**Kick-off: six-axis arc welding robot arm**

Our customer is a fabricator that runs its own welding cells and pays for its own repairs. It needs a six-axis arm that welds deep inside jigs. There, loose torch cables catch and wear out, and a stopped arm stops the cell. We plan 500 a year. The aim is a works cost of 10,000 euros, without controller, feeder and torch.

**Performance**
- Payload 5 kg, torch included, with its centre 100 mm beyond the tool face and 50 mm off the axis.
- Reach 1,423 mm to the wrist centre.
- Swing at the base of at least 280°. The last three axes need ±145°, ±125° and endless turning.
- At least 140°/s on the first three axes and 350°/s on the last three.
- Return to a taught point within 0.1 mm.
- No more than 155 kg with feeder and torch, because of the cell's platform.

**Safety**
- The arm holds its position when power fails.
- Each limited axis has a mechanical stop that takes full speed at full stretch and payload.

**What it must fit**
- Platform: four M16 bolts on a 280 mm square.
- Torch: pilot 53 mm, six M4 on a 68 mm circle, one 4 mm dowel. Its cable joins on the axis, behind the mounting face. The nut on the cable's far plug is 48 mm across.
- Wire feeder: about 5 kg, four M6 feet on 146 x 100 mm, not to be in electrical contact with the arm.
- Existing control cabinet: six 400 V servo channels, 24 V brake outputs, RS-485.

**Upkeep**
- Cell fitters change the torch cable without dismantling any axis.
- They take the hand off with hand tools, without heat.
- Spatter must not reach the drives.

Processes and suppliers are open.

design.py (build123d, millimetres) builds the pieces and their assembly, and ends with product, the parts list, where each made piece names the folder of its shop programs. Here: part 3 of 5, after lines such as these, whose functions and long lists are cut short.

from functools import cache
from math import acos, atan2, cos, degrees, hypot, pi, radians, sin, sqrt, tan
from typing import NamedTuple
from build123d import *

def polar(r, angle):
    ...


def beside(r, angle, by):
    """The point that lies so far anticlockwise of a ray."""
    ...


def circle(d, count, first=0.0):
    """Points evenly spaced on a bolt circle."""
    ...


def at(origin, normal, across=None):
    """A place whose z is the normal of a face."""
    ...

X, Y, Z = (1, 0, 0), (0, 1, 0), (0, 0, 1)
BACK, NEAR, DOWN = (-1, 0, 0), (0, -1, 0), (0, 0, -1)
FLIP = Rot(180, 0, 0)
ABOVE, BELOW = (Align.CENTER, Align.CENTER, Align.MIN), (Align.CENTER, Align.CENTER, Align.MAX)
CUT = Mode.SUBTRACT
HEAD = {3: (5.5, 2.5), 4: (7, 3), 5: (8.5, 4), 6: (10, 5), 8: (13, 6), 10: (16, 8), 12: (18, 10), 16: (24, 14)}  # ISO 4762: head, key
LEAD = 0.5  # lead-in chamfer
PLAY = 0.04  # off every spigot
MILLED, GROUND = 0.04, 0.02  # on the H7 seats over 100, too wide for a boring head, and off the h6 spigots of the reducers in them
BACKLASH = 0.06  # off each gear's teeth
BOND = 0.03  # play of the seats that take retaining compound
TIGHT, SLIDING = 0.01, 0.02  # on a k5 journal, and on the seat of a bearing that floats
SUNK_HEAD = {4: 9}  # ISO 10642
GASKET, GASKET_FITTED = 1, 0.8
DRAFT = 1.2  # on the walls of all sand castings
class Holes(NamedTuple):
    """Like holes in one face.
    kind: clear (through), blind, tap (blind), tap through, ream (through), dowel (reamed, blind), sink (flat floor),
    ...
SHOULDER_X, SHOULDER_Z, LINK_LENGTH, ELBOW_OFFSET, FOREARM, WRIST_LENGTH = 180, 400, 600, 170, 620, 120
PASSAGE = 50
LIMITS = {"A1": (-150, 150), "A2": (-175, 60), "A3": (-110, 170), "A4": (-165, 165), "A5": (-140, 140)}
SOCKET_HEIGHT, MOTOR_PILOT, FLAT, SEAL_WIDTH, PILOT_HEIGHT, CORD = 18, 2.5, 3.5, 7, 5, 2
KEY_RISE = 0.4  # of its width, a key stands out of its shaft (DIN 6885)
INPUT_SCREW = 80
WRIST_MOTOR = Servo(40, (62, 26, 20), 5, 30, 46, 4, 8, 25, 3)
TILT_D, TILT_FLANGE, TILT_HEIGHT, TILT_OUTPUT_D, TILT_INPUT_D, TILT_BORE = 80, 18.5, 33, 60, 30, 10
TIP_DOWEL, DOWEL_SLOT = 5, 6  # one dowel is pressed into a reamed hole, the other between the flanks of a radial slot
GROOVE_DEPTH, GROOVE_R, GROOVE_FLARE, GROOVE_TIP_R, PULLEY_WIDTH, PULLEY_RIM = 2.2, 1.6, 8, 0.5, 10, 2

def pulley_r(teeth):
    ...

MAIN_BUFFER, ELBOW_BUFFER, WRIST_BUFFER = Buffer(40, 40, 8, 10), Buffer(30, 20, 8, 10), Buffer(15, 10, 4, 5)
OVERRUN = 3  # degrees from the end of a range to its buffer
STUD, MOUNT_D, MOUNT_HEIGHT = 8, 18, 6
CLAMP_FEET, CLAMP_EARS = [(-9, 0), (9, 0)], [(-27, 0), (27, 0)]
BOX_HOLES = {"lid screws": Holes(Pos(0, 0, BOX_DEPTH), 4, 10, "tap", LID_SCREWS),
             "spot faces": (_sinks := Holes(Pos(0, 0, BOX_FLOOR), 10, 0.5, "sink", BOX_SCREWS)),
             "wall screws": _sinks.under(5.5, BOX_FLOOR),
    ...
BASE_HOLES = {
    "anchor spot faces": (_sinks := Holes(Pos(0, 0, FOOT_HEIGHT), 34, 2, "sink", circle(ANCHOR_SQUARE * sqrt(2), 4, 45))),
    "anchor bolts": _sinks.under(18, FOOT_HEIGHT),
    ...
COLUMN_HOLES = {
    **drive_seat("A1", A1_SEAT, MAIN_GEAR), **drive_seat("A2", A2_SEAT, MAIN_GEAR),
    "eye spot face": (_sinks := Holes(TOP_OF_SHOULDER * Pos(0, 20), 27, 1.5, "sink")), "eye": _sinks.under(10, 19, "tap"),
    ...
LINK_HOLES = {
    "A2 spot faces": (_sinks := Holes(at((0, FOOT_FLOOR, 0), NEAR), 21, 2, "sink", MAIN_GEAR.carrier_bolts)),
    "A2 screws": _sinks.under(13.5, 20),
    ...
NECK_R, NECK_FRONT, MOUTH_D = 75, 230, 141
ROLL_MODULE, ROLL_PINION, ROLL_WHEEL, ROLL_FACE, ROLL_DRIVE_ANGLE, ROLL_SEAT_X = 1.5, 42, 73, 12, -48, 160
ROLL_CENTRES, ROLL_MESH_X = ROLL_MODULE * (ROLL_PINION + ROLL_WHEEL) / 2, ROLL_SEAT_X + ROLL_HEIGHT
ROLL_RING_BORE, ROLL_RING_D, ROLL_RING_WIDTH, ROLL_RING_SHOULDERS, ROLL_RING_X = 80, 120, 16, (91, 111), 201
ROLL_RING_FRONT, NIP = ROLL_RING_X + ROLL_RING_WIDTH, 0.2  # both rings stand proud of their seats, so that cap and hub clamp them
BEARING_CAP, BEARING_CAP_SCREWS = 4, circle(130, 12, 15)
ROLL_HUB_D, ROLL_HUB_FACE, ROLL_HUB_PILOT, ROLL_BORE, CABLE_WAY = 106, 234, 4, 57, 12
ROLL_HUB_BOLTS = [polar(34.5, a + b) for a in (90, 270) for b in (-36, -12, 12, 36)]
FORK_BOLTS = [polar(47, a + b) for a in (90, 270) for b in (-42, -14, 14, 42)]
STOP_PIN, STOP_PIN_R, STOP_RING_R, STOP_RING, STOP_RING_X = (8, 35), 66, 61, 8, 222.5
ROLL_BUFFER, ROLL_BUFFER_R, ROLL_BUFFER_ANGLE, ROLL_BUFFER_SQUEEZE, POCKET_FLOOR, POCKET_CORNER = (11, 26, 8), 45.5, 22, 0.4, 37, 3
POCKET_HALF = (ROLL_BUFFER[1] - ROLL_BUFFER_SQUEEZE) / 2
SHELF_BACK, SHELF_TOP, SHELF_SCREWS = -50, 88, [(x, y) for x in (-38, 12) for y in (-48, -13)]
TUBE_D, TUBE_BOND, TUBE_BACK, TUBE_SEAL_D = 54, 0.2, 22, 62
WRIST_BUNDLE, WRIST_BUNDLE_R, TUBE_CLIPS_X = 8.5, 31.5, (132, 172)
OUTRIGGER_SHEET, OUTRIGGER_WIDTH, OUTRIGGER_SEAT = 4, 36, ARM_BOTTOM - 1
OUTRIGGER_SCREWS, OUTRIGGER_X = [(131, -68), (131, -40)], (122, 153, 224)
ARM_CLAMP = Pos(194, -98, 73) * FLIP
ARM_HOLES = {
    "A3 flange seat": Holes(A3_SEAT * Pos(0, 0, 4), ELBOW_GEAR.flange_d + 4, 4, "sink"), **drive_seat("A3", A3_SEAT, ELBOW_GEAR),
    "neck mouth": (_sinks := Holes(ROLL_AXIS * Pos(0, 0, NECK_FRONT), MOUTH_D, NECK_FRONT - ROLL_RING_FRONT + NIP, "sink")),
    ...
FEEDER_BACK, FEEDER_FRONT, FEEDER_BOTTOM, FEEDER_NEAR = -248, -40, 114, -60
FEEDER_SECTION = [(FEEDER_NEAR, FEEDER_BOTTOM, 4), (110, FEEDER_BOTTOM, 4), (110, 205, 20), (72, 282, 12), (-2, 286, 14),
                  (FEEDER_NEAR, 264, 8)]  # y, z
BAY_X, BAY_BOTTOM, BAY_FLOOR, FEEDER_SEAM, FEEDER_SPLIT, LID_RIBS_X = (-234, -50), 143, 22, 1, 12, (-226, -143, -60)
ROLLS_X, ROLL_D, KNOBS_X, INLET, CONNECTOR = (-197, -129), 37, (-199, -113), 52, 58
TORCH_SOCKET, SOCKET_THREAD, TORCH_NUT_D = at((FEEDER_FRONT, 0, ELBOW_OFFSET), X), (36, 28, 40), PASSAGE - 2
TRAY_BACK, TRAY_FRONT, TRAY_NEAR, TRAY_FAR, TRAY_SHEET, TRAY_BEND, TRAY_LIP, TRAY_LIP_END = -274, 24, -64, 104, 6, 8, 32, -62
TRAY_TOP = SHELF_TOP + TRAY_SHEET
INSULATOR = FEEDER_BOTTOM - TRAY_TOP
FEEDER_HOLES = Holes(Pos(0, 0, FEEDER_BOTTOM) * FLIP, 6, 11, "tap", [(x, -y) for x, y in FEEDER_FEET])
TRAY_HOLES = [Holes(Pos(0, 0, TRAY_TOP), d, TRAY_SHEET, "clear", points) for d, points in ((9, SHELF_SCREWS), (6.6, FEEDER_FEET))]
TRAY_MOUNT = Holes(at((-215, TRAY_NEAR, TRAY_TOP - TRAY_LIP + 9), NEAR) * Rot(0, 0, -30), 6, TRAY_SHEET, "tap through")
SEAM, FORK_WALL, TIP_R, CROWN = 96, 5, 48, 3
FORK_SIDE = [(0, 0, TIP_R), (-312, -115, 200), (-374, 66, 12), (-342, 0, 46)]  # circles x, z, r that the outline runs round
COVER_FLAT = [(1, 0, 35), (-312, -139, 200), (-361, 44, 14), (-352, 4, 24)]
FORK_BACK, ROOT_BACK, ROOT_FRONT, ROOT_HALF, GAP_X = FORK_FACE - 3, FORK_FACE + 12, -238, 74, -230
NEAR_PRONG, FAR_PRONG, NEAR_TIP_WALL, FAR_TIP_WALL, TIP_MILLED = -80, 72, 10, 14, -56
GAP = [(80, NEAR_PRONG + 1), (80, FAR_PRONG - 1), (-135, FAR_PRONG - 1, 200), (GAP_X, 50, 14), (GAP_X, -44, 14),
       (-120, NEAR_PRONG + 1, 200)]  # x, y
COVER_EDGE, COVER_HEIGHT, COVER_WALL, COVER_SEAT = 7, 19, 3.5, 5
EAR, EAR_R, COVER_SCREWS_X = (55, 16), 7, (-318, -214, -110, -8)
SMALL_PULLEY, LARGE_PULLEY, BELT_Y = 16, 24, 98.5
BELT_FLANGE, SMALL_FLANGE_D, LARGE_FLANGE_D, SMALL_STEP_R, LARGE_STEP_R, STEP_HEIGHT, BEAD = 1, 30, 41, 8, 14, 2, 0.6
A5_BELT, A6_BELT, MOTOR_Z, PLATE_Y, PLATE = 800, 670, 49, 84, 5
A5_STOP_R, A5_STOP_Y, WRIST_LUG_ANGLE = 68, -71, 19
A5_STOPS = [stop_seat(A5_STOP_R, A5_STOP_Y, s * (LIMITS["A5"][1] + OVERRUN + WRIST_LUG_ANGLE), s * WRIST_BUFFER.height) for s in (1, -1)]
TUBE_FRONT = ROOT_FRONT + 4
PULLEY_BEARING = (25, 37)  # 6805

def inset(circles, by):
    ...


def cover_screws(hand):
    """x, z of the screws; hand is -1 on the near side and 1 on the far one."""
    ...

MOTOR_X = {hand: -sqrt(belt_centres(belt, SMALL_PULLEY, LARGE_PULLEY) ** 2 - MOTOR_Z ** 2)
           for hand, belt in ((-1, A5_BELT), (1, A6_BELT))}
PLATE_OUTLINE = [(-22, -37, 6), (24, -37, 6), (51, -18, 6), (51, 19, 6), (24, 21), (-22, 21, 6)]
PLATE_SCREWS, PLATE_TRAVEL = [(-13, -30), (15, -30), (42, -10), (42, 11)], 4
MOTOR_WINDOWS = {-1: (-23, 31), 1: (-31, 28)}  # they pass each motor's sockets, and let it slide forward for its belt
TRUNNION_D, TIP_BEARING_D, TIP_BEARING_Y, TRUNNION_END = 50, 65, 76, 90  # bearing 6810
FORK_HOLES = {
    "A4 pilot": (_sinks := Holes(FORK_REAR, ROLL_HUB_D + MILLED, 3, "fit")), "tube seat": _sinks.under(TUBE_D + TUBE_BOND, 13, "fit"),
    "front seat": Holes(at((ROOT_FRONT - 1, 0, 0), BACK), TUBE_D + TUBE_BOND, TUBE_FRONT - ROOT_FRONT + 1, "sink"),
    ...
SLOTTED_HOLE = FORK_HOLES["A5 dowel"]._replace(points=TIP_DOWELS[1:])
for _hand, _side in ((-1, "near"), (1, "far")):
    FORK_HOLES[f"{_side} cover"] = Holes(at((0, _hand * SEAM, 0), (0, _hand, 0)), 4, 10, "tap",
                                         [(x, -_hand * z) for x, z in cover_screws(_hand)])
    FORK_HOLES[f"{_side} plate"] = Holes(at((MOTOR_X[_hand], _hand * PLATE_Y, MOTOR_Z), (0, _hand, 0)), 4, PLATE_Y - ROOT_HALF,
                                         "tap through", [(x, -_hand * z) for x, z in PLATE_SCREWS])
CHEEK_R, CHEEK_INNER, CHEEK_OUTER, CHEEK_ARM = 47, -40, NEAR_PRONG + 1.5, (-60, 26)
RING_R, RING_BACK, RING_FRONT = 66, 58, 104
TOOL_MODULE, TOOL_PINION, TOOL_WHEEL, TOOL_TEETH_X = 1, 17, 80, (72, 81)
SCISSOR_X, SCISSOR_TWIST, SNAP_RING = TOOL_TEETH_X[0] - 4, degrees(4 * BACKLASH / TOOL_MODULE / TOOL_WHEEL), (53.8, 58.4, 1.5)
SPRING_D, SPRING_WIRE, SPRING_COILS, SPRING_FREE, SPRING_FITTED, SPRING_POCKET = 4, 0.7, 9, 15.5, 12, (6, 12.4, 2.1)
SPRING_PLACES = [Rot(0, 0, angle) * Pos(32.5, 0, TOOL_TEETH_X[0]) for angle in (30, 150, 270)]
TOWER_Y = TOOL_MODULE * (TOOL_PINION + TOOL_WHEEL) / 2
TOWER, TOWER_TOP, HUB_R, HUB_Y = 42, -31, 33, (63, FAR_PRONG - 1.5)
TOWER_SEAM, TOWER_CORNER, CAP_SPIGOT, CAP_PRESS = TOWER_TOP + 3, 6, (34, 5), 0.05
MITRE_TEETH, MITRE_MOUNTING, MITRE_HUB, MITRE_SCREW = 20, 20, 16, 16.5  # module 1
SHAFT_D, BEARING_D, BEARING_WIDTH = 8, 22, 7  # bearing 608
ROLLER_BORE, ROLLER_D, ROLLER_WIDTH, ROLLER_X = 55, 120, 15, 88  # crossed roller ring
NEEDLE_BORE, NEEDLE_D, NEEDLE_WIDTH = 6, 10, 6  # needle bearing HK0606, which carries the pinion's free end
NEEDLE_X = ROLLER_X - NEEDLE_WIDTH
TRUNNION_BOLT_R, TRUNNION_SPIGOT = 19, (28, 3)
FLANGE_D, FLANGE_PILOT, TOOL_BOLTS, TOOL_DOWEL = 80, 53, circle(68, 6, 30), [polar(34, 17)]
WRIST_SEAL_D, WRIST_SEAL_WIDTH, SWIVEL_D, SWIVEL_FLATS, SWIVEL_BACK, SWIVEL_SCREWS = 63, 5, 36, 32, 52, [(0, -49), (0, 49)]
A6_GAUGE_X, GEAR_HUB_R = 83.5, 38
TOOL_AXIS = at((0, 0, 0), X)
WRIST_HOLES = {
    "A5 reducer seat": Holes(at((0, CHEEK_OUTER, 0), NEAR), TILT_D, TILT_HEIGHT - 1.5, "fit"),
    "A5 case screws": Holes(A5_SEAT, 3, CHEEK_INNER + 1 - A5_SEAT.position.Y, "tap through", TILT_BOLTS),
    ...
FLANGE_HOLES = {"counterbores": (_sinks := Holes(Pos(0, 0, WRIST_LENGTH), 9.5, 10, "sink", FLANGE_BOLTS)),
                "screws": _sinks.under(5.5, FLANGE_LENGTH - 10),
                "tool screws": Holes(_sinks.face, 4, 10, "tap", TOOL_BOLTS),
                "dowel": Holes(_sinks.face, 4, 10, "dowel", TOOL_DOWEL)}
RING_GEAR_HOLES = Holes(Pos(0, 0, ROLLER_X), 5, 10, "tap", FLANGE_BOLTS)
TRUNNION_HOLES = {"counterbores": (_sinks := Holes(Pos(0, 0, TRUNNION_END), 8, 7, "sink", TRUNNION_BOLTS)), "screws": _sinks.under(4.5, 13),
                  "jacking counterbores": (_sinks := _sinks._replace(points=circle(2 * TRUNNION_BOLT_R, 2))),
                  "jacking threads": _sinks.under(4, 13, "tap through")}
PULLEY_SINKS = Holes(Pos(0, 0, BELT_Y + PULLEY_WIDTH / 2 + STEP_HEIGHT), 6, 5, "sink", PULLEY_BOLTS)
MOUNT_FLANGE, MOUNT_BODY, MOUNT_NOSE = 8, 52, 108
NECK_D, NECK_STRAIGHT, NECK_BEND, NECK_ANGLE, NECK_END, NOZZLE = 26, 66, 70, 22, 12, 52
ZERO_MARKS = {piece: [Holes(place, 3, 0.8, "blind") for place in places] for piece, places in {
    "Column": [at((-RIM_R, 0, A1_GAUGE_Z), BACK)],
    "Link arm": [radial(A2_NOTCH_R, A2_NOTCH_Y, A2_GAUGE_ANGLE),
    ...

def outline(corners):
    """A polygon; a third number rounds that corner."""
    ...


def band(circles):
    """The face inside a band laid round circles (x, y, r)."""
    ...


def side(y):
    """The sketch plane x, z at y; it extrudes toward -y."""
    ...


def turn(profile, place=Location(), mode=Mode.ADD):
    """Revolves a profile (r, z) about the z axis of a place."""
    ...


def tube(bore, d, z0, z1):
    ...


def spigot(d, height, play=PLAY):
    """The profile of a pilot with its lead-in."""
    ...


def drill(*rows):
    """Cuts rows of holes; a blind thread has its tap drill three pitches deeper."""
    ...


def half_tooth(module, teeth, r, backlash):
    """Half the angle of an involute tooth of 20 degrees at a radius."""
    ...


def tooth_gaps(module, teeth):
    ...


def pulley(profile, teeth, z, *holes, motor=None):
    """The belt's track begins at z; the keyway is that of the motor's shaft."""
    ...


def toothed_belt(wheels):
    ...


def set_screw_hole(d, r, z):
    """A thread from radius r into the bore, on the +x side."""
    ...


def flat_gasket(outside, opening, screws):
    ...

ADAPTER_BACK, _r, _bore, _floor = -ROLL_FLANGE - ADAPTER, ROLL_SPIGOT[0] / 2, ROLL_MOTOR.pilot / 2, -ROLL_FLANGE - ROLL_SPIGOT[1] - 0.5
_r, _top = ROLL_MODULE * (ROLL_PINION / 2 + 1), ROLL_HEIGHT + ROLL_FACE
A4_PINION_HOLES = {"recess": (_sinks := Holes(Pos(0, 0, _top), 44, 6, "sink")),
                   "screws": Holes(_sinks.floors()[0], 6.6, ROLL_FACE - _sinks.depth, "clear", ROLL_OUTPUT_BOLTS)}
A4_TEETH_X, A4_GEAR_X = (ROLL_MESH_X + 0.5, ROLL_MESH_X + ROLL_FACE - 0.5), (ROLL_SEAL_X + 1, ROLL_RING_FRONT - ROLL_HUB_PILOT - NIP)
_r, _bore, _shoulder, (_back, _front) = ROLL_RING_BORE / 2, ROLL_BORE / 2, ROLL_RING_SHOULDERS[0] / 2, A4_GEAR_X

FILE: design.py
A4_GEAR_PROFILE = [(_bore, _back), (_r - 1, _back), (_r, _back + 2), (_r, A4_TEETH_X[0]),
                   *((ROLL_MODULE * (ROLL_WHEEL / 2 + 1), z) for z in A4_TEETH_X), (_shoulder, A4_TEETH_X[1]), (_shoulder, ROLL_RING_X),
                   (_r, ROLL_RING_X), (_r, _front - LEAD), (_r - LEAD, _front), (_bore, _front)]
A4_GEAR_HOLES = Holes(Pos(0, 0, _front), 5, 13, "tap", ROLL_HUB_BOLTS)
_r = (ROLL_HUB_D - GROUND) / 2
A4_HUB_PROFILE = [(_bore, ROLL_RING_FRONT - ROLL_HUB_PILOT),
                  *((r, ROLL_RING_FRONT - z) for r, z in spigot(ROLL_RING_BORE, ROLL_HUB_PILOT, GROUND)[3:0:-1]),
                  (_shoulder, ROLL_RING_FRONT), (_shoulder, ROLL_RING_FRONT + 1), (_r, ROLL_RING_FRONT + 1), (_r, ROLL_HUB_FACE - LEAD),
                  (_r - LEAD, ROLL_HUB_FACE), (_bore, ROLL_HUB_FACE)]
A4_HUB_HOLES = {"counterbores": (_sinks := Holes(Pos(0, 0, ROLL_HUB_FACE), 9.5, 7, "sink", ROLL_HUB_BOLTS)), "screws": _sinks.under(5.5, 14),
                "fork screws": Holes(_sinks.face, 5, 10, "tap", FORK_BOLTS)}


def cut_cable_way(z0, z1):
    """The groove beside the guide tube in which the wrist harness lies."""
    with BuildSketch(Plane.XY.offset(z0)) as way:
        SlotCenterPoint((TUBE_D / 2, 0), (WRIST_BUNDLE_R, 0), CABLE_WAY)
    extrude(way.sketch, z1 - z0, mode=CUT)


def make_a4_gear():
    with BuildPart() as gear:
        turn(A4_GEAR_PROFILE)
        extrude(Plane.XY.offset(ROLL_MESH_X) * tooth_gaps(ROLL_MODULE, ROLL_WHEEL), ROLL_FACE, mode=CUT)
        cut_cable_way(*A4_GEAR_X)
        drill(A4_GEAR_HOLES)
    return gear.part


def pocket_ridge(floor):
    """Where the floors of a pocket's two halves meet."""
    return floor / cos(radians(ROLL_BUFFER_ANGLE)), 0


def buffer_pocket():
    """The room for one jaw of the stop ring and its two blocks, which bulge into it."""
    out = ROLL_HUB_D / 2 + 2 * POCKET_CORNER
    wall = [(*beside(POCKET_FLOOR, ROLL_BUFFER_ANGLE, POCKET_HALF), POCKET_CORNER), beside(out, ROLL_BUFFER_ANGLE, POCKET_HALF)]
    return outline([pocket_ridge(POCKET_FLOOR), *wall, pocket_ridge(out), *((x, -y, *r) for x, y, *r in wall[::-1])])


def make_a4_hub():
    with BuildPart() as hub:
        turn(A4_HUB_PROFILE)
        cut_cable_way(ROLL_RING_X, ROLL_HUB_FACE)
        with BuildSketch(Plane.XY.offset(STOP_RING_X)):
            with PolarLocations(0, 2):
                add(buffer_pocket())
        extrude(amount=ROLL_HUB_FACE - STOP_RING_X, mode=CUT)
        drill(*A4_HUB_HOLES.values())
    return hub.part


def make_a4_stop_ring():
    nose = LIMITS["A4"][1] + OVERRUN
    flank = [(*beside(u, ROLL_BUFFER_ANGLE, -POCKET_HALF), 1) for u in (POCKET_FLOOR + POCKET_CORNER, ROLL_HUB_D / 2 + 2)]
    jaw = outline([*flank, *((x, -y, *r) for x, y, *r in flank[::-1])])
    with BuildPart() as ring:
        with BuildSketch():
            # the nose is hollowed to the pin on both flanks
            Circle(MOUTH_D / 2 - 1)
            add(outline([(0, 0), polar(MOUTH_D, nose + 2.5), polar(MOUTH_D, -nose - 2.5)]), mode=Mode.INTERSECT)
            with Locations(polar(STOP_PIN_R, nose), polar(STOP_PIN_R, -nose)):
                Circle(STOP_PIN[0] / 2 + 0.1, mode=CUT)
            Circle(STOP_RING_R)
            Circle(ROLL_HUB_D / 2 + 0.2, mode=CUT)
            with PolarLocations(0, 2):
                add(jaw)
        extrude(amount=STOP_RING)
    return ring.part


def make_a4_buffer():
    with BuildPart() as block:
        Box(*ROLL_BUFFER, align=ABOVE)
    return block.part


BEARING_CAP_HOLES = Holes(Pos(0, 0, BEARING_CAP), 4.5, BEARING_CAP, "clear", BEARING_CAP_SCREWS)


def make_a4_bearing_cap():
    with BuildPart() as cap:  # its screws lie flush, under the stop ring's nose
        with BuildSketch():
            Circle((MOUTH_D - 0.6) / 2)
            Circle(ROLL_RING_SHOULDERS[1] / 2, mode=CUT)
            SlotCenterPoint((MOUTH_D / 2, 0), (STOP_PIN_R, 0), STOP_PIN[0] + 0.6, mode=CUT)
        extrude(amount=BEARING_CAP)
        with Locations(*BEARING_CAP_HOLES.places()):
            CounterSinkHole(BEARING_CAP_HOLES.d / 2, SUNK_HEAD[4] / 2, counter_sink_angle=90)
    return cap.part


TUBE_LENGTH = FOREARM + TUBE_FRONT - TUBE_BACK


def make_guide_tube():
    with BuildPart() as guide:  # drawn tube, bonded in both walls of the fork's root and against the shoulder of the front one
        turn(tube(PASSAGE, TUBE_D, 0, TUBE_LENGTH))
    return guide.part


def make_tube_clip():
    with BuildPart() as clip:  # a spring band with an eye for the wrist harness
        with BuildSketch():
            for wall, mode in ((0.8, Mode.ADD), (0, CUT)):
                Circle(TUBE_D / 2 + wall, mode=mode)
                with Locations((WRIST_BUNDLE_R - 2, 0)):
                    SlotCenterToCenter(4, WRIST_BUNDLE + 2 * wall, mode=mode)
            with Locations((-TUBE_D / 2, 0)):
                Rectangle(10, 12, mode=CUT)
        extrude(amount=5, both=True)
    return clip.part


OUTRIGGER_HOLES = Holes(ARM_CLAMP, 6.6, OUTRIGGER_SHEET, "clear", CLAMP_FEET)
OUTRIGGER_FOOT = Holes(Pos(0, 0, OUTRIGGER_SEAT), 6.6, OUTRIGGER_SHEET, "clear", OUTRIGGER_SCREWS)
OUTRIGGER_TAB = [(OUTRIGGER_X[0], -104), (146, -104), (146, -78), (141, -30, 6), (OUTRIGGER_X[0], -30, 6)]


def make_outrigger():
    with BuildPart() as plate:  # carries the conduit's clamp under the arm
        t, low, (back, knee, front), (_, y, high) = OUTRIGGER_SHEET, OUTRIGGER_SEAT, OUTRIGGER_X, ARM_CLAMP.position
        with BuildSketch(side(y)):
            add(outline([(back, low - t), (knee + t, low - t, 2 * t), (knee + t, high, t), (front, high), (front, high + t),
                         (knee, high + t, 2 * t), (knee, low, t), (back, low)]))
        extrude(amount=OUTRIGGER_WIDTH / 2, both=True)
        extrude(Plane.XY.offset(low) * outline(OUTRIGGER_TAB), -t)
        drill(OUTRIGGER_FOOT, OUTRIGGER_HOLES)
    return plate.part


# ---------------------------------------------------------------- wire feeder

TRAY_TONGUE = [(TRAY_LIP_END, TRAY_NEAR + 17), (SHELF_BACK, TRAY_NEAR + 4, 4), (TRAY_FRONT, TRAY_NEAR + 4, 4), (TRAY_FRONT, 10, 10),
               (TRAY_LIP_END, TRAY_FAR - 17)]


def make_feeder_bracket():
    with BuildPart() as bracket:
        t, r, low = TRAY_SHEET, TRAY_BEND, TRAY_TOP - TRAY_LIP
        with BuildSketch(Plane.YZ.offset(TRAY_BACK)):
            add(outline([(TRAY_NEAR, low), (TRAY_NEAR + t, low), (TRAY_NEAR + t, SHELF_TOP, r), (TRAY_FAR - t, SHELF_TOP, r),
                         (TRAY_FAR - t, low), (TRAY_FAR, low), (TRAY_FAR, TRAY_TOP, r + t), (TRAY_NEAR, TRAY_TOP, r + t)]))
        extrude(amount=TRAY_LIP_END - TRAY_BACK)
        extrude(Plane.XY.offset(SHELF_TOP) * outline(TRAY_TONGUE), t)
        drill(*TRAY_HOLES, TRAY_MOUNT)
    return bracket.part


def make_insulator():
    with BuildPart() as insulator:
        turn([(0, 11), (3, 11), (3, 0), (12.5, 0), (12.5, INSULATOR), (3, INSULATOR), (3, INSULATOR + STUD), (0, INSULATOR + STUD)])
    return insulator.part


def make_feeder_case():
    with BuildPart() as case:
        extrude(Plane.YZ.offset(FEEDER_BACK) * outline(FEEDER_SECTION), FEEDER_FRONT - FEEDER_BACK)
        fillet(case.edges().group_by(Axis.X)[0] + case.edges().group_by(Axis.X)[-1], 3)
        extrude(Plane.YZ.offset(BAY_X[0]) * outline([(-70, BAY_BOTTOM), (FEEDER_NEAR + 5, BAY_BOTTOM), (FEEDER_NEAR + 5, 130),
            (BAY_FLOOR, 130), (BAY_FLOOR, 276), (-6, 276), (-6, 300), (-70, 300)]), BAY_X[1] - BAY_X[0], mode=CUT)
        # the seams between the end frames and the covers, and between the two halves of each frame
        with BuildSketch(*(Plane.YZ.offset(x) for x in BAY_X)):
            add(offset(outline(FEEDER_SECTION), FEEDER_SEAM, mode=Mode.PRIVATE))
            add(offset(outline(FEEDER_SECTION), -FEEDER_SEAM, mode=Mode.PRIVATE), mode=CUT)
        extrude(amount=FEEDER_SEAM / 2, both=True, mode=CUT)
        with Locations(*[(x, FEEDER_SPLIT, ELBOW_OFFSET + 42) for x in (FEEDER_BACK, FEEDER_FRONT)]):
            Box(2 * FEEDER_SEAM, FEEDER_SEAM, 80, align=ABOVE, mode=CUT)
        # the torch connector with its flange, and the sockets at the back
        with BuildSketch(Plane(at((FEEDER_FRONT, 0, ELBOW_OFFSET), X))):
            RectangleRounded(84, 84, 14)
        extrude(amount=5)
        d, start, end = SOCKET_THREAD
        turn([(0, 0), (31, 0), (31, start - 2), (28, start), (d / 2, start), (d / 2, end), (0, end)], TORCH_SOCKET)
        with Locations(*FEEDER_SOCKETS.values()):
            Cylinder(12, 12, align=BELOW)
        drill(FEEDER_HOLES, CONNECTOR_HOLES, PANEL_HOLE, Holes(at((FEEDER_BACK, 0, ELBOW_OFFSET), BACK), 10, 15))
    return case.part


FEEDER_SOCKETS = {name: at((FEEDER_BACK - 10, y, z), BACK) for name, y, z in (("current", 50, 190), ("gas", 56, 136), ("control", 88, 150))}
CONNECTOR_HOLES = Holes(at((FEEDER_FRONT + 5, 0, ELBOW_OFFSET), X), 5, 12, "tap", circle(88, 4, 45))
PANEL_HOLE = Holes(at((FEEDER_FRONT, 93, 215), X), 5, 12, "tap")


def make_torch_plug():
    with BuildPart() as plug:  # its hand nut lies between feeder and arm, and leaves with the cable through the guide tube
        (d, start, end), r = SOCKET_THREAD, TORCH_NUT_D / 2
        turn([(0, end), (d / 2, end), (d / 2, start + 1), (r, start + 1), (r, CONNECTOR - 3, 2), (16, CONNECTOR - 3), (16, CONNECTOR),
              (0, CONNECTOR)])
        with PolarLocations(r + 1.5, 12):
            Cylinder(3, CONNECTOR, align=ABOVE, mode=CUT)
    return plug.part


def make_feeder_lid():
    with BuildPart() as lid:
        n = FEEDER_NEAR
        extrude(Plane.YZ.offset(BAY_X[0]) * outline([(n, BAY_BOTTOM), (n + 3, BAY_BOTTOM), (n + 3, 262, 5), (-6, 281), (-6, 284),
            (n, 264, 8)]), BAY_X[1] - BAY_X[0])
        # three ribs, and the finger grip
        with BuildSketch(*(Plane.YZ.offset(x) for x in LID_RIBS_X)):
            add(outline([(n - 1, BAY_BOTTOM), (n + 1, BAY_BOTTOM), (n + 1, 263, 7), (-6, 283), (-6, 285), (n - 1, 265, 9)]))
        extrude(amount=1, both=True)
        with BuildSketch(side(n)):
            with Locations((-152, BAY_BOTTOM + 17)):
                SlotOverall(52, 26)
                SlotOverall(44, 18, mode=CUT)
        extrude(amount=4)
    return lid.part


def make_feeder_drive():
    with BuildPart() as drive:
        with BuildSketch(side(BAY_FLOOR)):
            with Locations((sum(ROLLS_X) / 2 + 6, ELBOW_OFFSET + 6)):
                RectangleRounded(146, 88, 8)
        extrude(amount=BAY_FLOOR - 6)
        # the pressure arms and the wire guide between the rolls
        with BuildSketch(side(6)):
            with Locations((sum(ROLLS_X) / 2, ELBOW_OFFSET + 45)):
                RectangleRounded(110, 10, 3)
            with Locations((sum(ROLLS_X) / 2, ELBOW_OFFSET + 16)):
                RectangleRounded(24, 56, 4)
        extrude(amount=20)
    return drive.part


def make_feed_roll():
    with BuildPart() as roll:
        r = ROLL_D / 2
        turn([(0, 0), (r, 0), (r, 5), (r - 1, 6), (r, 7), (r, 16), (r - 4, 16), (r - 4, 13), (11, 13), (10, 26), (4, 26), (4, 22), (0, 22)])
        with Locations((0, 0, 26)):
            with PolarLocations(11, 6):
                Cylinder(2.5, 10, align=BELOW, mode=CUT)
    return roll.part


def make_pressure_knob():
    with BuildPart() as knob:
        turn([(0, 0), (8, 0), (11, 6), (12, 34, 3), (0, 34)])
    return knob.part


def make_wire_inlet():
    with BuildPart() as inlet:
        turn([(2, -32), (3, -32), (5, -26), (5, 0), (10, 0), (10, 8), (7, 8), (7, INLET - 16), (10, INLET - 16), (10, INLET), (2, INLET)])
    return inlet.part


# ---------------------------------------------------------------- fork

@cache
def fork_skin():
    with BuildPart() as fork:
        crowned = [(x, z + lift, r) for (x, z, r), lift in zip(FORK_SIDE, (0, CROWN, CROWN, 0))]
        loft([side(y) * band(circles) for y, circles in ((-SEAM, FORK_SIDE), (0, crowned), (SEAM, FORK_SIDE))])
        for way in (1, -1):
            extrude(outline(GAP), way * 100, taper=-DRAFT, mode=CUT)
        fillet([e for e in fork.edges() if all(abs(v.Y) < SEAM - 1 and (abs(v.Z) > 1 or v.X > 0) for v in e.vertices())], 3)
        # the round flange toward A4 runs out under the belly
        turn([(0, FORK_BACK), (NECK_R - 1, FORK_BACK), (NECK_R - 1, ROOT_BACK, 10), (60, ROOT_BACK + 40, 60), (58, GAP_X - 2, 4),
              (0, GAP_X - 2)], at((0, 0, 0), X, Z))
        # the ear for the A5 gauge, and the block for the A5 buffers
        extrude(side(NEAR_PRONG - 1) * band([(*EAR, EAR_R), (20, 6, 30)]), SEAM + NEAR_PRONG - 1)
        with BuildPart():
            with BuildSketch() as block:
                with Locations((-A5_STOP_R, A5_STOP_Y - 2)):
                    RectangleRounded(WRIST_BUFFER.d + 4, WRIST_BUFFER.d + 5, 2)
            for way in (1, -1):
                extrude(block.sketch, way * 20, taper=DRAFT)
            with Locations(*A5_STOPS):
                Box(40, 40, 20, align=ABOVE, mode=CUT)
    return fork.part


@cache
def fork_room():
    """One core: the motor room in the root, a belt trough in each prong, and the motors' windows between them."""
    with BuildPart() as room:
        extrude(side(0) * band(inset(FORK_SIDE, FORK_WALL)), ROOT_HALF, both=True)
        turn([(0, FORK_BACK), (53, FORK_BACK), (53, GAP_X), (0, GAP_X)], at((0, 0, 0), X, Z))
        with Locations(((ROOT_BACK + ROOT_FRONT) / 2, 0)):
            Box(ROOT_FRONT - ROOT_BACK, 200, 200, mode=Mode.INTERSECT)
        for hand, prong, tip, root in ((-1, -NEAR_PRONG, NEAR_TIP_WALL, 54), (1, FAR_PRONG, FAR_TIP_WALL, 59)):
            plate = side(0) * Pos(MOTOR_X[hand], MOTOR_Z)
            with BuildPart():
                with BuildSketch(side(0)):
                    add(band(inset(FORK_SIDE, FORK_WALL)))
                    with Locations(*cover_screws(hand)):
                        Circle(5.5, mode=CUT)
                extrude(amount=-hand * (SEAM + 8))
                floor = [(-400, PLATE_Y - 2), (GAP_X + 6, PLATE_Y - 2), (GAP_X + 7, root, 4), (-125, prong + FORK_WALL, 100),
                         (-50, prong + FORK_WALL), (-40, prong + tip), (60, prong + tip), (60, 120), (-400, 120)]
                extrude(outline([(x, hand * y, *r) for x, y, *r in floor]), 100, both=True, mode=Mode.INTERSECT)
                extrude(plate * outline(PLATE_OUTLINE), -hand * PLATE_Y, mode=CUT)
            back, front = MOTOR_WINDOWS[hand]
            with BuildSketch(Plane(Pos((back + front) / 2, hand * (ROOT_HALF - 1), 0) * plate)):
                RectangleRounded(front - back, WRIST_MOTOR.frame + 3, 2)
            extrude(amount=-hand * (SEAM - ROOT_HALF))
    return room.part


def dowel_slot():
    with BuildSketch(Plane(SLOTTED_HOLE.places()[0])) as slot:
        SlotOverall(DOWEL_SLOT, TIP_DOWEL, rotation=90)
    return slot.sketch


def make_fork():
    with BuildPart() as fork:
        add(fork_skin())
        add(fork_room(), mode=CUT)
        # the tips' inner faces are milled
        extrude(outline([(TIP_MILLED, NEAR_PRONG), (80, NEAR_PRONG), (80, FAR_PRONG), (TIP_MILLED, FAR_PRONG)]), 60, both=True, mode=CUT)
        drill(*FORK_HOLES.values(), *ZERO_MARKS["Fork"])
        extrude(dowel_slot(), -SLOTTED_HOLE.depth, mode=CUT)
    return fork.part


def cover_place(hand):
    return at((0, hand * (SEAM + GASKET_FITTED), 0), (0, hand, 0))


def cover_holes(hand):
    sinks = Holes(Pos(0, 0, COVER_HEIGHT), 11, COVER_HEIGHT - COVER_SEAT, "sink", [(x, -hand * z) for x, z in cover_screws(hand)])
    return {"scallops": sinks, "screws": sinks.under(4.5, COVER_SEAT)}


@cache
def cover_casting(hand):
    with BuildPart() as cover:
        loft([Plane.XY.offset(z) * band(c)
              for z, c in ((0, FORK_SIDE), (COVER_EDGE, inset(FORK_SIDE, 0.6)), (COVER_EDGE + 2, inset(FORK_SIDE, 2.5)),
                           (COVER_HEIGHT, COVER_FLAT))], ruled=True)
        with BuildPart(mode=CUT):
            loft([Plane.XY.offset(z) * band(c)
                  for z, c in ((0, inset(FORK_SIDE, 4)), (COVER_EDGE - 1, inset(FORK_SIDE, 4.5)),
                               (COVER_HEIGHT - COVER_WALL, inset(COVER_FLAT, 1)))], ruled=True)
            with Locations(*cover_screws(hand)):
                Cone(8.5, 9.5, COVER_HEIGHT, align=ABOVE, mode=CUT)
        if hand > 0:
            mirror(about=Plane.XZ, mode=Mode.REPLACE)
    return cover.part


def fork_cover(hand):
    with BuildPart() as cover:
        add(cover_casting(hand))
        drill(*cover_holes(hand).values())
    return cover.part


def make_a5_belt_cover():
    return fork_cover(-1)


def make_a6_belt_cover():
    return fork_cover(1)


def make_cover_gasket():
    return flat_gasket(band(inset(FORK_SIDE, 0.3)), band(inset(FORK_SIDE, FORK_WALL)), cover_screws(1))


def make_access_plug():
    with BuildPart() as plug:  # its rim stops it, and takes a blade
        turn([(0, 0), (6, 0), (6.5, -0.5), (6.5, -1.6), (5.2, -1.6), (5.2, -8), (4.5, -8.5), (3.5, -8.5), (3.5, -3.5), (0, -3.5)])
    return plug.part


PLATE_HOLES = {"pilot": Holes(Pos(0, 0, PLATE), WRIST_MOTOR.pilot, PLATE, "fit"),
               "motor screws": Holes(Pos(0, 0, PLATE), 4, PLATE, "tap through", WRIST_MOTOR.bolts())}


def make_motor_plate():
    with BuildPart() as plate:  # shifted on its slots, it tensions the belt
        with BuildSketch():
            add(outline(PLATE_OUTLINE))
            with Locations(*PLATE_SCREWS):
                SlotCenterToCenter(PLATE_TRAVEL, 4.5, mode=CUT)
        extrude(amount=PLATE)
        drill(*PLATE_HOLES.values())
    return plate.part


# Pulleys, trunnion and cross shaft are drawn with z = 0 in the fork's middle plane.
BELT_IN, BELT_OUT = BELT_Y - PULLEY_WIDTH / 2, BELT_Y + PULLEY_WIDTH / 2
SMALL_R, LARGE_R, BORE_R = pulley_r(SMALL_PULLEY), pulley_r(LARGE_PULLEY), SHAFT_D / 2
PULLEY_HUB_R, MOTOR_PULLEY_END, PULLEY_END = 9, BELT_OUT + 6, BELT_OUT + 7
LARGE_RIM = [(LARGE_R + 3, BELT_IN - PULLEY_RIM), (LARGE_R + 3, BELT_IN), (LARGE_R, BELT_IN), (LARGE_R, BELT_OUT)]
A5_HUB, A5_SHOULDER = -NEAR_PRONG - 1, NEAR_TIP_WALL - NEAR_PRONG
PULLEY_SCREW, A6_PULLEY_SCREW = (set_screw_hole(3, PULLEY_HUB_R, end - 2.8) for end in (MOTOR_PULLEY_END, PULLEY_END))
# The A5 pulley is drawn out by its centre thread, with its bearing, and so frees the reducer's output screws.
A5_PULLEY_HOLES = {"counterbores": PULLEY_SINKS, "screws": PULLEY_SINKS.under(3.4, PULLEY_SINKS.floors()[0].position.Z - A5_HUB),
                   "puller thread": Holes(PULLEY_SINKS.face, 6, 12, "tap")}


def flange_step(r, z, way, staked):
    """From the track's edge outward; staking drives the step's corner down into a bead over the ring."""
    ring, bead, top = (z + way * height for height in (BELT_FLANGE, (BELT_FLANGE + STEP_HEIGHT) / 2, STEP_HEIGHT))
    neck = sqrt(2 * r ** 2 - (r + BEAD) ** 2)
    return [(r, z), (r, ring), (r + BEAD, ring), (r + BEAD, bead), (neck, bead), (neck, top)] if staked else [(r, z), (r, top)]


def motor_pulley_profile(staked=False):
    back = BELT_IN - STEP_HEIGHT
    return [(BORE_R + LEAD, back), *flange_step(SMALL_STEP_R, BELT_IN, -1, staked)[::-1], (SMALL_R, BELT_IN), (SMALL_R, BELT_OUT),
            (SMALL_R + 3, BELT_OUT), (SMALL_R + 3, BELT_OUT + 1), (PULLEY_HUB_R, BELT_OUT + 1), (PULLEY_HUB_R, MOTOR_PULLEY_END),
            (BORE_R, MOTOR_PULLEY_END), (BORE_R, back + LEAD)]


def a5_pulley_profile(staked=False):
    journal = (PULLEY_BEARING[0] + TIGHT) / 2
    return [*((r, A5_HUB - z) for r, z in spigot(TILT_BORE, 4)[:0:-1]), (journal - LEAD, A5_HUB), (journal, A5_HUB + LEAD),
            (journal, A5_SHOULDER), (14, A5_SHOULDER), (14, BELT_IN - PULLEY_RIM), *LARGE_RIM,
            *flange_step(LARGE_STEP_R, BELT_OUT, 1, staked), (0, BELT_OUT + STEP_HEIGHT)]


def a6_pulley_profile(staked=False):
    back = TRUNNION_END + 0.5
    return [(BORE_R + LEAD, back), (LARGE_R + 3, back), *LARGE_RIM[1:], *flange_step(LARGE_STEP_R, BELT_OUT, 1, staked),
            (PULLEY_HUB_R, BELT_OUT + STEP_HEIGHT), (PULLEY_HUB_R, PULLEY_END), (BORE_R, PULLEY_END), (BORE_R, back + LEAD)]


def make_motor_pulley(staked=True):
    return pulley(motor_pulley_profile(staked), SMALL_PULLEY, BELT_IN, PULLEY_SCREW, motor=WRIST_MOTOR)


def make_a5_pulley(staked=True):
    return pulley(a5_pulley_profile(staked), LARGE_PULLEY, BELT_IN, *A5_PULLEY_HOLES.values())


def make_a6_pulley(staked=True):
    return pulley(a6_pulley_profile(staked), LARGE_PULLEY, BELT_IN, A6_PULLEY_SCREW, motor=WRIST_MOTOR)


def make_small_belt_flange():
    return make_ring(2 * SMALL_STEP_R + 0.1, SMALL_FLANGE_D, BELT_FLANGE)


def make_large_belt_flange():
    return make_ring(2 * LARGE_STEP_R + 0.1, LARGE_FLANGE_D, BELT_FLANGE)


def make_a5_belt():
    return toothed_belt([(0, 0, LARGE_R), (MOTOR_X[-1], MOTOR_Z, SMALL_R)])


def make_a6_belt():
    return toothed_belt([(0, 0, LARGE_R), (MOTOR_X[1], MOTOR_Z, SMALL_R)])


# ---------------------------------------------------------------- wrist

@cache
def wrist_skin():
    with BuildPart() as wrist:
        with Locations((TOWER_SEAM, TOWER_Y, 0)):
            Box(RING_FRONT - 4 - TOWER_SEAM, TOWER, TOWER, align=(Align.MIN, Align.CENTER, Align.CENTER))
        fillet(wrist.edges().filter_by(Axis.X), TOWER_CORNER)
        turn([(0, RING_BACK), (RING_R, RING_BACK, 11), (RING_R, RING_FRONT), (0, RING_FRONT)], TOOL_AXIS)
        turn([(0, HUB_Y[0]), (HUB_R, HUB_Y[0], 3), (HUB_R, HUB_Y[1]), (0, HUB_Y[1])], at((0, 0, 0), Y))
        split(bisect_by=Plane.YZ.offset(TOWER_SEAM))
        turn([(0, -CHEEK_INNER), (CHEEK_R, -CHEEK_INNER, 6), (CHEEK_R, -CHEEK_OUTER), (0, -CHEEK_OUTER)], at((0, 0, 0), NEAR))
        with BuildSketch(Plane.YZ.offset(20)):
            with Locations(((CHEEK_INNER + 1 + CHEEK_ARM[0]) / 2, 0)):
                RectangleRounded(CHEEK_INNER + 1 - CHEEK_ARM[0], 2 * CHEEK_ARM[1], 7)
        extrude(amount=RING_BACK - 6)
        # the A5 stop lug
        inner, outer = CHEEK_R - 4, A5_STOP_R + WRIST_BUFFER.d / 2 + 2
        lug = [(*polar(r, s * WRIST_LUG_ANGLE), 1.5) for r, s in ((inner, -1), (outer, -1), (outer, 1), (inner, 1))]
        extrude(side(CHEEK_ARM[0] + 6) * outline(lug), CHEEK_ARM[0] + 5 - CHEEK_OUTER)
    return wrist.part


def make_wrist_body():
    with BuildPart() as wrist:
        add(wrist_skin())
        drill(*WRIST_HOLES.values(), *ZERO_MARKS["Wrist body"])
    return wrist.part

def make_tower_cap():
    with BuildPart() as cap:  # pressed in once the mitres are greased
        with BuildSketch():
            RectangleRounded(TOWER, TOWER, TOWER_CORNER)
        extrude(amount=TOWER_TOP - TOWER_SEAM)
        chamfer(cap.edges().group_by(Axis.Z)[0], 1)
        turn(spigot(*CAP_SPIGOT, -CAP_PRESS))
    return cap.part


CROSS_BEARINGS = (TOWER_Y + MITRE_MOUNTING, TRUNNION_END - BEARING_WIDTH)
_r, _journal, _nose, _seat = (BEARING_D + BOND) / 2, (TRUNNION_D + TIGHT) / 2, HUB_Y[1] - TRUNNION_SPIGOT[1], TIP_BEARING_Y + BEARING_WIDTH
TRUNNION_PROFILE = [(_r + LEAD, _nose), *((r, HUB_Y[1] - z) for r, z in spigot(*TRUNNION_SPIGOT)[3:0:-1]), (_journal - LEAD, HUB_Y[1]),
                    (_journal, HUB_Y[1] + LEAD), (_journal, _seat),
                    (TRUNNION_D / 2 + 2, _seat), (TRUNNION_D / 2 + 2, TRUNNION_END), (_r + LEAD, TRUNNION_END), (_r, TRUNNION_END - LEAD),
                    (_r, CROSS_BEARINGS[1]), (_r - 2, CROSS_BEARINGS[1]),
                    (_r - 2, CROSS_BEARINGS[0] + BEARING_WIDTH), (_r, CROSS_BEARINGS[0] + BEARING_WIDTH), (_r, _nose + LEAD)]


def make_trunnion():
    with BuildPart() as trunnion:
        turn(TRUNNION_PROFILE)
        drill(*TRUNNION_HOLES.values())
    return trunnion.part


SHAFT_START = 8  # from the mitres' apex
JOURNAL_R = (SHAFT_D - BOND) / 2
CROSS_SHAFT_PROFILE = [(0, TOWER_Y + SHAFT_START), (JOURNAL_R - LEAD, TOWER_Y + SHAFT_START), (JOURNAL_R, TOWER_Y + SHAFT_START + LEAD),
                       (JOURNAL_R, PULLEY_END - LEAD), (JOURNAL_R - LEAD, PULLEY_END), (0, PULLEY_END)]
CROSS_SHAFT_FLAT, FLAT_LENGTH, KEY_LENGTH = TOWER_Y + MITRE_SCREW, 6, 14
KEY_SEAT = at((BORE_R - (1 - KEY_RISE) * WRIST_MOTOR.key, 0, PULLEY_END - 1.5 - KEY_LENGTH / 2), X, Z)
# The pinion's shank slips into the gearhead by hand and drives by its flat. Its retaining compound cures in the wrist,
# with the journal in the needle bearing, so that the three bearings lie in line.
PINION_START, PINION_SHOULDER, PINION_TEETH_X, PINION_END = 47, 64, (SCISSOR_X - 1, NEEDLE_X - 0.5), ROLLER_X - 0.3
PINION_FLAT, _r = PINION_START + FLAT_LENGTH / 2, NEEDLE_BORE / 2
PINION_SHAFT_PROFILE = [(0, PINION_START), (JOURNAL_R - LEAD, PINION_START), (JOURNAL_R, PINION_START + LEAD), (JOURNAL_R, PINION_SHOULDER),
                        (6, PINION_SHOULDER), (6, PINION_TEETH_X[0]), *((TOOL_MODULE * (TOOL_PINION / 2 + 1), z) for z in PINION_TEETH_X),
                        (_r, PINION_TEETH_X[1]), (_r, PINION_END - 0.3), (_r - 0.3, PINION_END), (0, PINION_END)]


def flats(*heights):
    with Locations(*[(FLAT, 0, z) for z in heights]):
        Box(2, SHAFT_D, FLAT_LENGTH, align=(Align.MIN, Align.CENTER, Align.CENTER), mode=CUT)


def make_key():
    with BuildPart() as key:  # DIN 6885 A
        with BuildSketch():
            SlotOverall(KEY_LENGTH, WRIST_MOTOR.key)
        extrude(amount=WRIST_MOTOR.key)
    return key.part


def make_cross_shaft():
    with BuildPart() as shaft:
        turn(CROSS_SHAFT_PROFILE)
        flats(CROSS_SHAFT_FLAT)
        add(KEY_SEAT * make_key(), mode=CUT)
    return shaft.part


def make_pinion_shaft():
    with BuildPart() as shaft:
        turn(PINION_SHAFT_PROFILE)
        extrude(Plane.XY.offset(PINION_TEETH_X[0]) * tooth_gaps(TOOL_MODULE, TOOL_PINION), PINION_TEETH_X[1] - PINION_TEETH_X[0], mode=CUT)
        flats(PINION_FLAT)
    return shaft.part


MITRE_HOLE = set_screw_hole(3, MITRE_HUB / 2, MITRE_SCREW)


def make_mitre_gear():
    with BuildPart() as gear:  # the apex is the origin
        cone, virtual = MITRE_TEETH / sqrt(2), MITRE_TEETH * sqrt(2)
        back = lambda height, scale=1: (scale * (cone + height) / sqrt(2), scale * (cone - height) / sqrt(2))
        toe = 0.7
        turn([(BORE_R, back(-1.8, toe)[1]), back(-1.8, toe), back(1, toe), back(1), back(-2 * sqrt(2)), (MITRE_HUB / 2, MITRE_MOUNTING - 1),
              (6, MITRE_MOUNTING - 1), (6, MITRE_MOUNTING), (BORE_R, MITRE_MOUNTING)])
        flank = [polar(cone + h, 180 / virtual - half_tooth(1, virtual, cone + h, BACKLASH)) for h in (-1.25, -0.6, 0, 0.6, 1.3)]
        gap = [*((x - cone, y) for x, y in flank), *((x - cone, -y) for x, y in flank[::-1])]
        with BuildPart(mode=Mode.PRIVATE) as cutter:
            loft([Plane(Vector(1, 0, 1) * back(0, s)[0], (1, 0, -1), (1, 0, 1)) * outline([(s * x, s * y) for x, y in gap])
                  for s in (0.55, 1.15)], ruled=True)
        add([Rot(0, 0, 360 * (k + 0.5) / MITRE_TEETH) * cutter.part for k in range(MITRE_TEETH)], mode=CUT)
        drill(MITRE_HOLE)
    return gear.part


_r, _pilot = TOOL_MODULE * (TOOL_WHEEL / 2 + 1), spigot(ROLLER_BORE, 3)[1:4]
RING_GEAR_PROFILE = [(PASSAGE / 2, RING_BACK + 1), (ROLLER_BORE / 2 - LEAD, RING_BACK + 1), (ROLLER_BORE / 2, RING_BACK + 2),
                     (ROLLER_BORE / 2, TOOL_TEETH_X[0]), (_r, TOOL_TEETH_X[0]), (_r, TOOL_TEETH_X[1]),
                     (GEAR_HUB_R, TOOL_TEETH_X[1]), (GEAR_HUB_R, ROLLER_X), *((r, ROLLER_X + z) for r, z in _pilot),
                     (PASSAGE / 2, ROLLER_X + 3)]
SCISSOR_PROFILE = tube(ROLLER_BORE + 0.06, 2 * _r, SCISSOR_X + 0.1, TOOL_TEETH_X[0])
SNAP_X = SCISSOR_X - SNAP_RING[2]
_seat = ROLLER_X + ROLLER_WIDTH
FLANGE_PROFILE = [(PASSAGE / 2, _seat - 3), *((r, _seat - z) for r, z in _pilot[::-1]), (FLANGE_D / 2, _seat),
                  (FLANGE_D / 2, WRIST_LENGTH - LEAD), (FLANGE_D / 2 - LEAD, WRIST_LENGTH),
                  (FLANGE_PILOT / 2 + LEAD, WRIST_LENGTH), (FLANGE_PILOT / 2, WRIST_LENGTH - LEAD), (FLANGE_PILOT / 2, WRIST_LENGTH - 4),
                  (PASSAGE / 2, WRIST_LENGTH - 4)]


def spring_pockets(hand):
    """Where the pockets of the ring gear (1) or the scissor gear (-1) lie; each spring bears on one end of either."""
    shift = hand * (SPRING_FITTED - SPRING_POCKET[1]) / 2
    return [Rot(0, 0, SCISSOR_TWIST * (hand < 0)) * place * Pos(0, shift) for place in SPRING_PLACES]


def cut_pockets(hand):
    with BuildSketch(*spring_pockets(hand)) as pockets:
        RectangleRounded(*SPRING_POCKET[:2], 1)
    extrude(pockets.sketch, hand * SPRING_POCKET[2], mode=CUT)


def make_ring_gear():
    with BuildPart() as gear:
        turn(RING_GEAR_PROFILE)
        extrude(Plane.XY.offset(TOOL_TEETH_X[0]) * tooth_gaps(TOOL_MODULE, TOOL_WHEEL), TOOL_TEETH_X[1] - TOOL_TEETH_X[0], mode=CUT)
        turn(tube(*SNAP_RING[:2], SNAP_X, SCISSOR_X), mode=CUT)
        cut_pockets(1)
        drill(RING_GEAR_HOLES, *ZERO_MARKS["Ring gear"])
    return gear.part


def make_scissor_gear():
    with BuildPart() as gear:
        turn(SCISSOR_PROFILE)
        extrude(Plane.XY.offset(SCISSOR_X) * tooth_gaps(TOOL_MODULE, TOOL_WHEEL), TOOL_TEETH_X[0] - SCISSOR_X, mode=CUT)
        cut_pockets(-1)
    return gear.part


def make_snap_ring():
    with BuildPart() as ring:
        revolve(Plane.XZ * outline(tube(*SNAP_RING[:2], 0, SNAP_RING[2])), Axis.Z, 352)
    return ring.part


def make_scissor_spring():
    return make_ring(SPRING_D - 2 * SPRING_WIRE, SPRING_D, SPRING_FITTED)


def make_tool_flange():
    with BuildPart() as flange:
        turn(FLANGE_PROFILE)
        drill(*FLANGE_HOLES.values())
    return flange.part


def swivel_section(play=0.0):
    with BuildSketch() as sketch:
        Circle(SWIVEL_D / 2 + play)
        Rectangle(SWIVEL_FLATS + 2 * play, 2 * SWIVEL_D, mode=Mode.INTERSECT)
    return sketch.sketch


SWIVEL_SHEET = 2


def make_swivel_stay():
    with BuildPart() as stay:  # keeps the torch cable from turning with A6
        with BuildSketch():
            add(band([(*SWIVEL_SCREWS[0], 6), (2, 0, 21), (*SWIVEL_SCREWS[1], 6), (-2, 0, 21)]))
            add(swivel_section(0.2), mode=CUT)
        extrude(amount=SWIVEL_SHEET)
        drill(Holes(Pos(0, 0, SWIVEL_SHEET), 4.5, SWIVEL_SHEET, "clear", SWIVEL_SCREWS))
    return stay.part


# ---------------------------------------------------------------- torch (z = 0 on the flange)

NECK_SCREW = Holes(at((17, 0, MOUNT_NOSE - 12), X), 5, 9, "tap through")
NECK_KEY, COUPLING_HEAD = (11.5, 5, 16), 5
COUPLING_THREAD = Holes(Pos(0, 0, SWIVEL_BACK - WRIST_LENGTH) * FLIP, 24, 16, "sink")


def neck_key(play, mode):
    """The key that lets the neck seat one way only, or its slot."""
    with Locations((0, 0, MOUNT_NOSE)):
        Box(NECK_KEY[0] + 10 * play, NECK_KEY[1] + play, NECK_KEY[2] + 10 * play, align=(Align.MAX, Align.CENTER, Align.MAX), mode=mode)


def make_torch_mount():
    with BuildPart() as mount:
        pilot = (FLANGE_PILOT - PLAY) / 2
        turn([(12.05, -3), (pilot, -3), (pilot, 0), (FLANGE_D / 2, 0), (FLANGE_D / 2, MOUNT_FLANGE), (36, MOUNT_FLANGE),
              (36, MOUNT_BODY, 4), (29, MOUNT_BODY + 4), (20, MOUNT_BODY + 26),
              (17, MOUNT_BODY + 28), (17, MOUNT_NOSE - 2), (15, MOUNT_NOSE), (9, MOUNT_NOSE), (9, MOUNT_NOSE - 22), (0, MOUNT_NOSE - 22),
              (0, 30.1), (16.1, 30.1), (16.1, 19.9), (12.05, 19.9)])
        neck_key(0.02, CUT)
        drill(Holes(Pos(0, 0, MOUNT_BODY + 8), 8.5, MOUNT_BODY + 8 - MOUNT_FLANGE, "sink", TOOL_BOLTS),
              Holes(Pos(0, 0, MOUNT_FLANGE), 4.5, MOUNT_FLANGE, "clear", TOOL_BOLTS),
              Holes(Pos(0, 0, 5), 4.1, 5, "clear", TOOL_DOWEL), NECK_SCREW)
    return mount.part


def make_torch_swivel():
    with BuildPart() as swivel:
        extrude(Plane.XY.offset(SWIVEL_BACK - WRIST_LENGTH) * swivel_section(), 40)
        turn([(0, -30), (12, -30), (12, 20), (16, 20), (16, 30), (0, 30)])
        drill(COUPLING_THREAD)
    return swivel.part


def make_torch_coupling():
    with BuildPart() as coupling:  # the cable's union screw
        Cylinder(COUPLING_THREAD.d / 2, COUPLING_THREAD.depth - 2, align=BELOW)
        with BuildSketch():
            RegularPolygon(15, 6, major_radius=False)
        extrude(amount=COUPLING_HEAD)
    return coupling.part


NECK_TIP = Pos(0, -NECK_BEND, MOUNT_NOSE + NECK_STRAIGHT) * Rot(NECK_ANGLE, 0, 0) * Pos(0, NECK_BEND, NECK_END)


def make_torch_neck():
    with BuildPart() as neck:
        r, knee = NECK_D / 2, MOUNT_NOSE + NECK_STRAIGHT
        neck_key(0, Mode.ADD)
        turn(tube(0, 8, 0, knee), mode=CUT)
        turn([(2, MOUNT_NOSE - 22), (9, MOUNT_NOSE - 22), (9, MOUNT_NOSE), (r + 2, MOUNT_NOSE), (r + 2, MOUNT_NOSE + 8),
              (r, MOUNT_NOSE + 12), (r, knee), (2, knee)])
        revolve(neck.faces().sort_by(Axis.Z)[-1], Axis((0, -NECK_BEND, knee), X), NECK_ANGLE)
        # the gas nozzle round the contact tip
        turn([(2, -NECK_END), (r, -NECK_END), (r, 0), (r - 1, 1), (r - 1, NOZZLE - 18), (9, NOZZLE), (7.5, NOZZLE), (9, 14), (4, 14),
              (3, NOZZLE - 2), (0.7, NOZZLE - 2), (0.7, 10), (2, 10)], NECK_TIP)
    return neck.part


# ---------------------------------------------------------------- motors (flange on z = 0, shaft up)

def motor_section(motor):
    """The square frame, notched where its screws and their key pass."""
    with BuildSketch() as sketch:
        RectangleRounded(motor.frame, motor.frame, motor.frame / 8)
        room = HEAD[motor.screw][0] / 2 + 1
        with Locations(*[polar(motor.bolt_circle / 2 + room * sqrt(2), a) for a in (45, 135, 225, 315)]):
            RectangleRounded(4 * room, 4 * room, room, mode=CUT)
    return sketch.sketch


def motor_flange(motor):
    with BuildPart() as flange:
        with BuildSketch():
            RectangleRounded(motor.frame, motor.frame, motor.frame / 8)
        extrude(amount=-motor.flange)
        turn(spigot(motor.pilot, MOTOR_PILOT, 2 * GROUND))
        drill(Holes(Location(), 1.1 * motor.screw, motor.flange, "clear", motor.bolts()))
    return flange.part


def make_stator(motor):
    with BuildPart() as stator:
        length, r = motor.lengths[0], motor.shaft / 2 + 0.03
        extrude(motor_section(motor), -length)
        add(motor_flange(motor))
        turn([(0, 5), (r, 5), (r, -12), (motor.frame / 4 + 0.5, -12), (motor.frame / 4 + 0.5, 8 - length), (r, 8 - length), (r, -length),
              (0, -length)], mode=CUT)
        if motor.frame <= 60:
            with Locations((0, motor.frame / 2 + 4.5, -length)):
                Box(30, 9, 16, align=ABOVE)
    return stator.part


def make_brake(motor):
    with BuildPart() as brake:
        top, r = -motor.lengths[0], motor.shaft / 2 + 0.5
        extrude(Plane.XY.offset(top) * motor_section(motor), -motor.lengths[1])
        turn([(0, top), (0.3 * motor.frame + 0.5, top), (0.3 * motor.frame + 0.5, top - 4.4), (r, top - 4.4), (r, top - motor.lengths[1]),
              (0, top - motor.lengths[1])], mode=CUT)
        if motor.frame > 60:
            motor_socket(motor.sockets()[0], 23)
    return brake.part


def make_resolver(motor):
    with BuildPart() as resolver:
        top, end = -sum(motor.lengths[:2]), -sum(motor.lengths)
        extrude(Plane.XY.offset(top) * motor_section(motor), 4 - motor.lengths[2])
        turn([(0, end + 4), (0.42 * motor.frame, end + 4), (0.38 * motor.frame, end), (0, end)])
        turn([(0, top), (0.2 * motor.frame + 0.5, top), (0.2 * motor.frame + 0.5, end + 5), (0, end + 5)], mode=CUT)
        if motor.frame > 60:
            motor_socket(motor.sockets()[1], 17)
    return resolver.part


def motor_socket(mouth, d):
    with Locations(mouth):
        Cylinder(d / 2, SOCKET_HEIGHT, align=BELOW)
    with Locations(mouth * Pos(0, 0, -SOCKET_HEIGHT)):
        Box(d + 3, d + 3, 4, align=ABOVE)


JACKET = 1


def make_motor_jacket(motor):
    with BuildPart() as jacket:  # wrapped round the motor and strapped; the sockets stand through it and keep it in place
        end, r = -sum(motor.lengths), motor.frame / 8
        with BuildSketch(Plane.XY.offset(-1)):
            RectangleRounded(motor.frame + 2 * JACKET, motor.frame + 2 * JACKET, r + JACKET)
        extrude(amount=end + 1 - JACKET)
        with BuildSketch(Plane.XY.offset(-1)):
            RectangleRounded(motor.frame, motor.frame, r)
        extrude(amount=end + 1, mode=CUT)
        for mouth, width in zip(motor.sockets(), (26, 20)):
            with Locations(mouth):
                Box(width, width, SOCKET_HEIGHT + 2, align=BELOW, mode=CUT)
    return jacket.part


def make_rotor(motor):
    with BuildPart() as rotor:  # keyed shaft, magnets, brake disc and resolver rotor
        r, f, a, b, end = motor.shaft / 2, motor.frame, -motor.lengths[0], -sum(motor.lengths[:2]), 7 - sum(motor.lengths)
        turn([(0, motor.shaft_length), (r - LEAD, motor.shaft_length), (r, motor.shaft_length - LEAD), (r, -12.1), (f / 4, -12.1),
              (f / 4, a + 8.1), (r, a + 8.1), (r, a - 0.2), (0.3 * f, a - 0.2),
              (0.3 * f, a - 4.2), (r, a - 4.2), (r, b - 2), (0.2 * f, b - 2), (0.2 * f, end), (0, end)])
        with BuildSketch(Plane.YZ):
            with Locations((0, motor.shaft_length * 0.6)):
                SlotOverall(motor.shaft_length * 0.72, motor.key - 0.02, rotation=90)
        extrude(amount=r + KEY_RISE * motor.key)
        if motor.centre:
            drill(motor.centre_hole())
    return rotor.part


# ---------------------------------------------------------------- reducers and bearings; teeth and rollers are left off

def race(r, z0, z1, play=0.0):
    middle, rib = (z0 + z1) / 2, min((z1 - z0) / 4, 4)
    return [(r + play, z0), (r + play, middle - rib), (r + play + rib, middle), (r + play, middle + rib), (r + play, z1)]


def make_cycloid_case(gear):
    with BuildPart() as case:
        r, top = (gear.spigot_d - GROUND) / 2, gear.height - 2
        turn([(r - LEAD, -gear.spigot), (r, LEAD - gear.spigot), (r, 0), (gear.flange_d / 2, 0), (gear.flange_d / 2, gear.flange, 1),
              (gear.collar_d / 2, gear.flange), (gear.collar_d / 2, top, 1),
              *race(gear.carrier_d / 2, -gear.spigot, top, 0.05)[::-1]])
        drill(Holes(Pos(0, 0, gear.flange), 1.1 * gear.screw, gear.flange, "clear", gear.bolts()))
    return case.part


def make_cycloid_carrier(gear):
    with BuildPart() as carrier:
        bore, floor = gear.hub / 2 - 2, gear.height - PILOT_HEIGHT - 1
        turn([(bore, -gear.spigot), *race(gear.carrier_d / 2, -gear.spigot, gear.height - 2)[:-1], (gear.carrier_d / 2, gear.height),
              (gear.pilot / 2, gear.height), (gear.pilot / 2, floor),
              (0, floor), (0, floor - 3), (bore, floor - 3)])
        drill(gear.carrier_holes())
    return carrier.part


def make_cycloid_input(gear):
    with BuildPart() as pinion:
        motor, r, top = gear.motor, gear.hub / 2, gear.height - PILOT_HEIGHT - 6
        start, floor = 4 - gear.motor_face, motor.shaft_length - gear.motor_face
        # a long cone leads it through the seal
        turn([(motor.shaft / 2, start), (r - LEAD, start), (r, start + 1), (r, floor), (r - 2.5, floor + 9), (r - 2.5, top), (0, top),
              (0, floor), (motor.shaft / 2, floor)])
        with Locations((0, 0, start)):
            Box(motor.keyway(), motor.key, floor - start, align=(Align.MIN, Align.CENTER, Align.MIN), mode=CUT)
        head = Holes(Pos(0, 0, top), HEAD[motor.centre][0] + 1, top - gear.input_seal().position.Z, "sink")
        drill(head, head.under(1.1 * motor.centre, INPUT_SCREW))
    return pinion.part
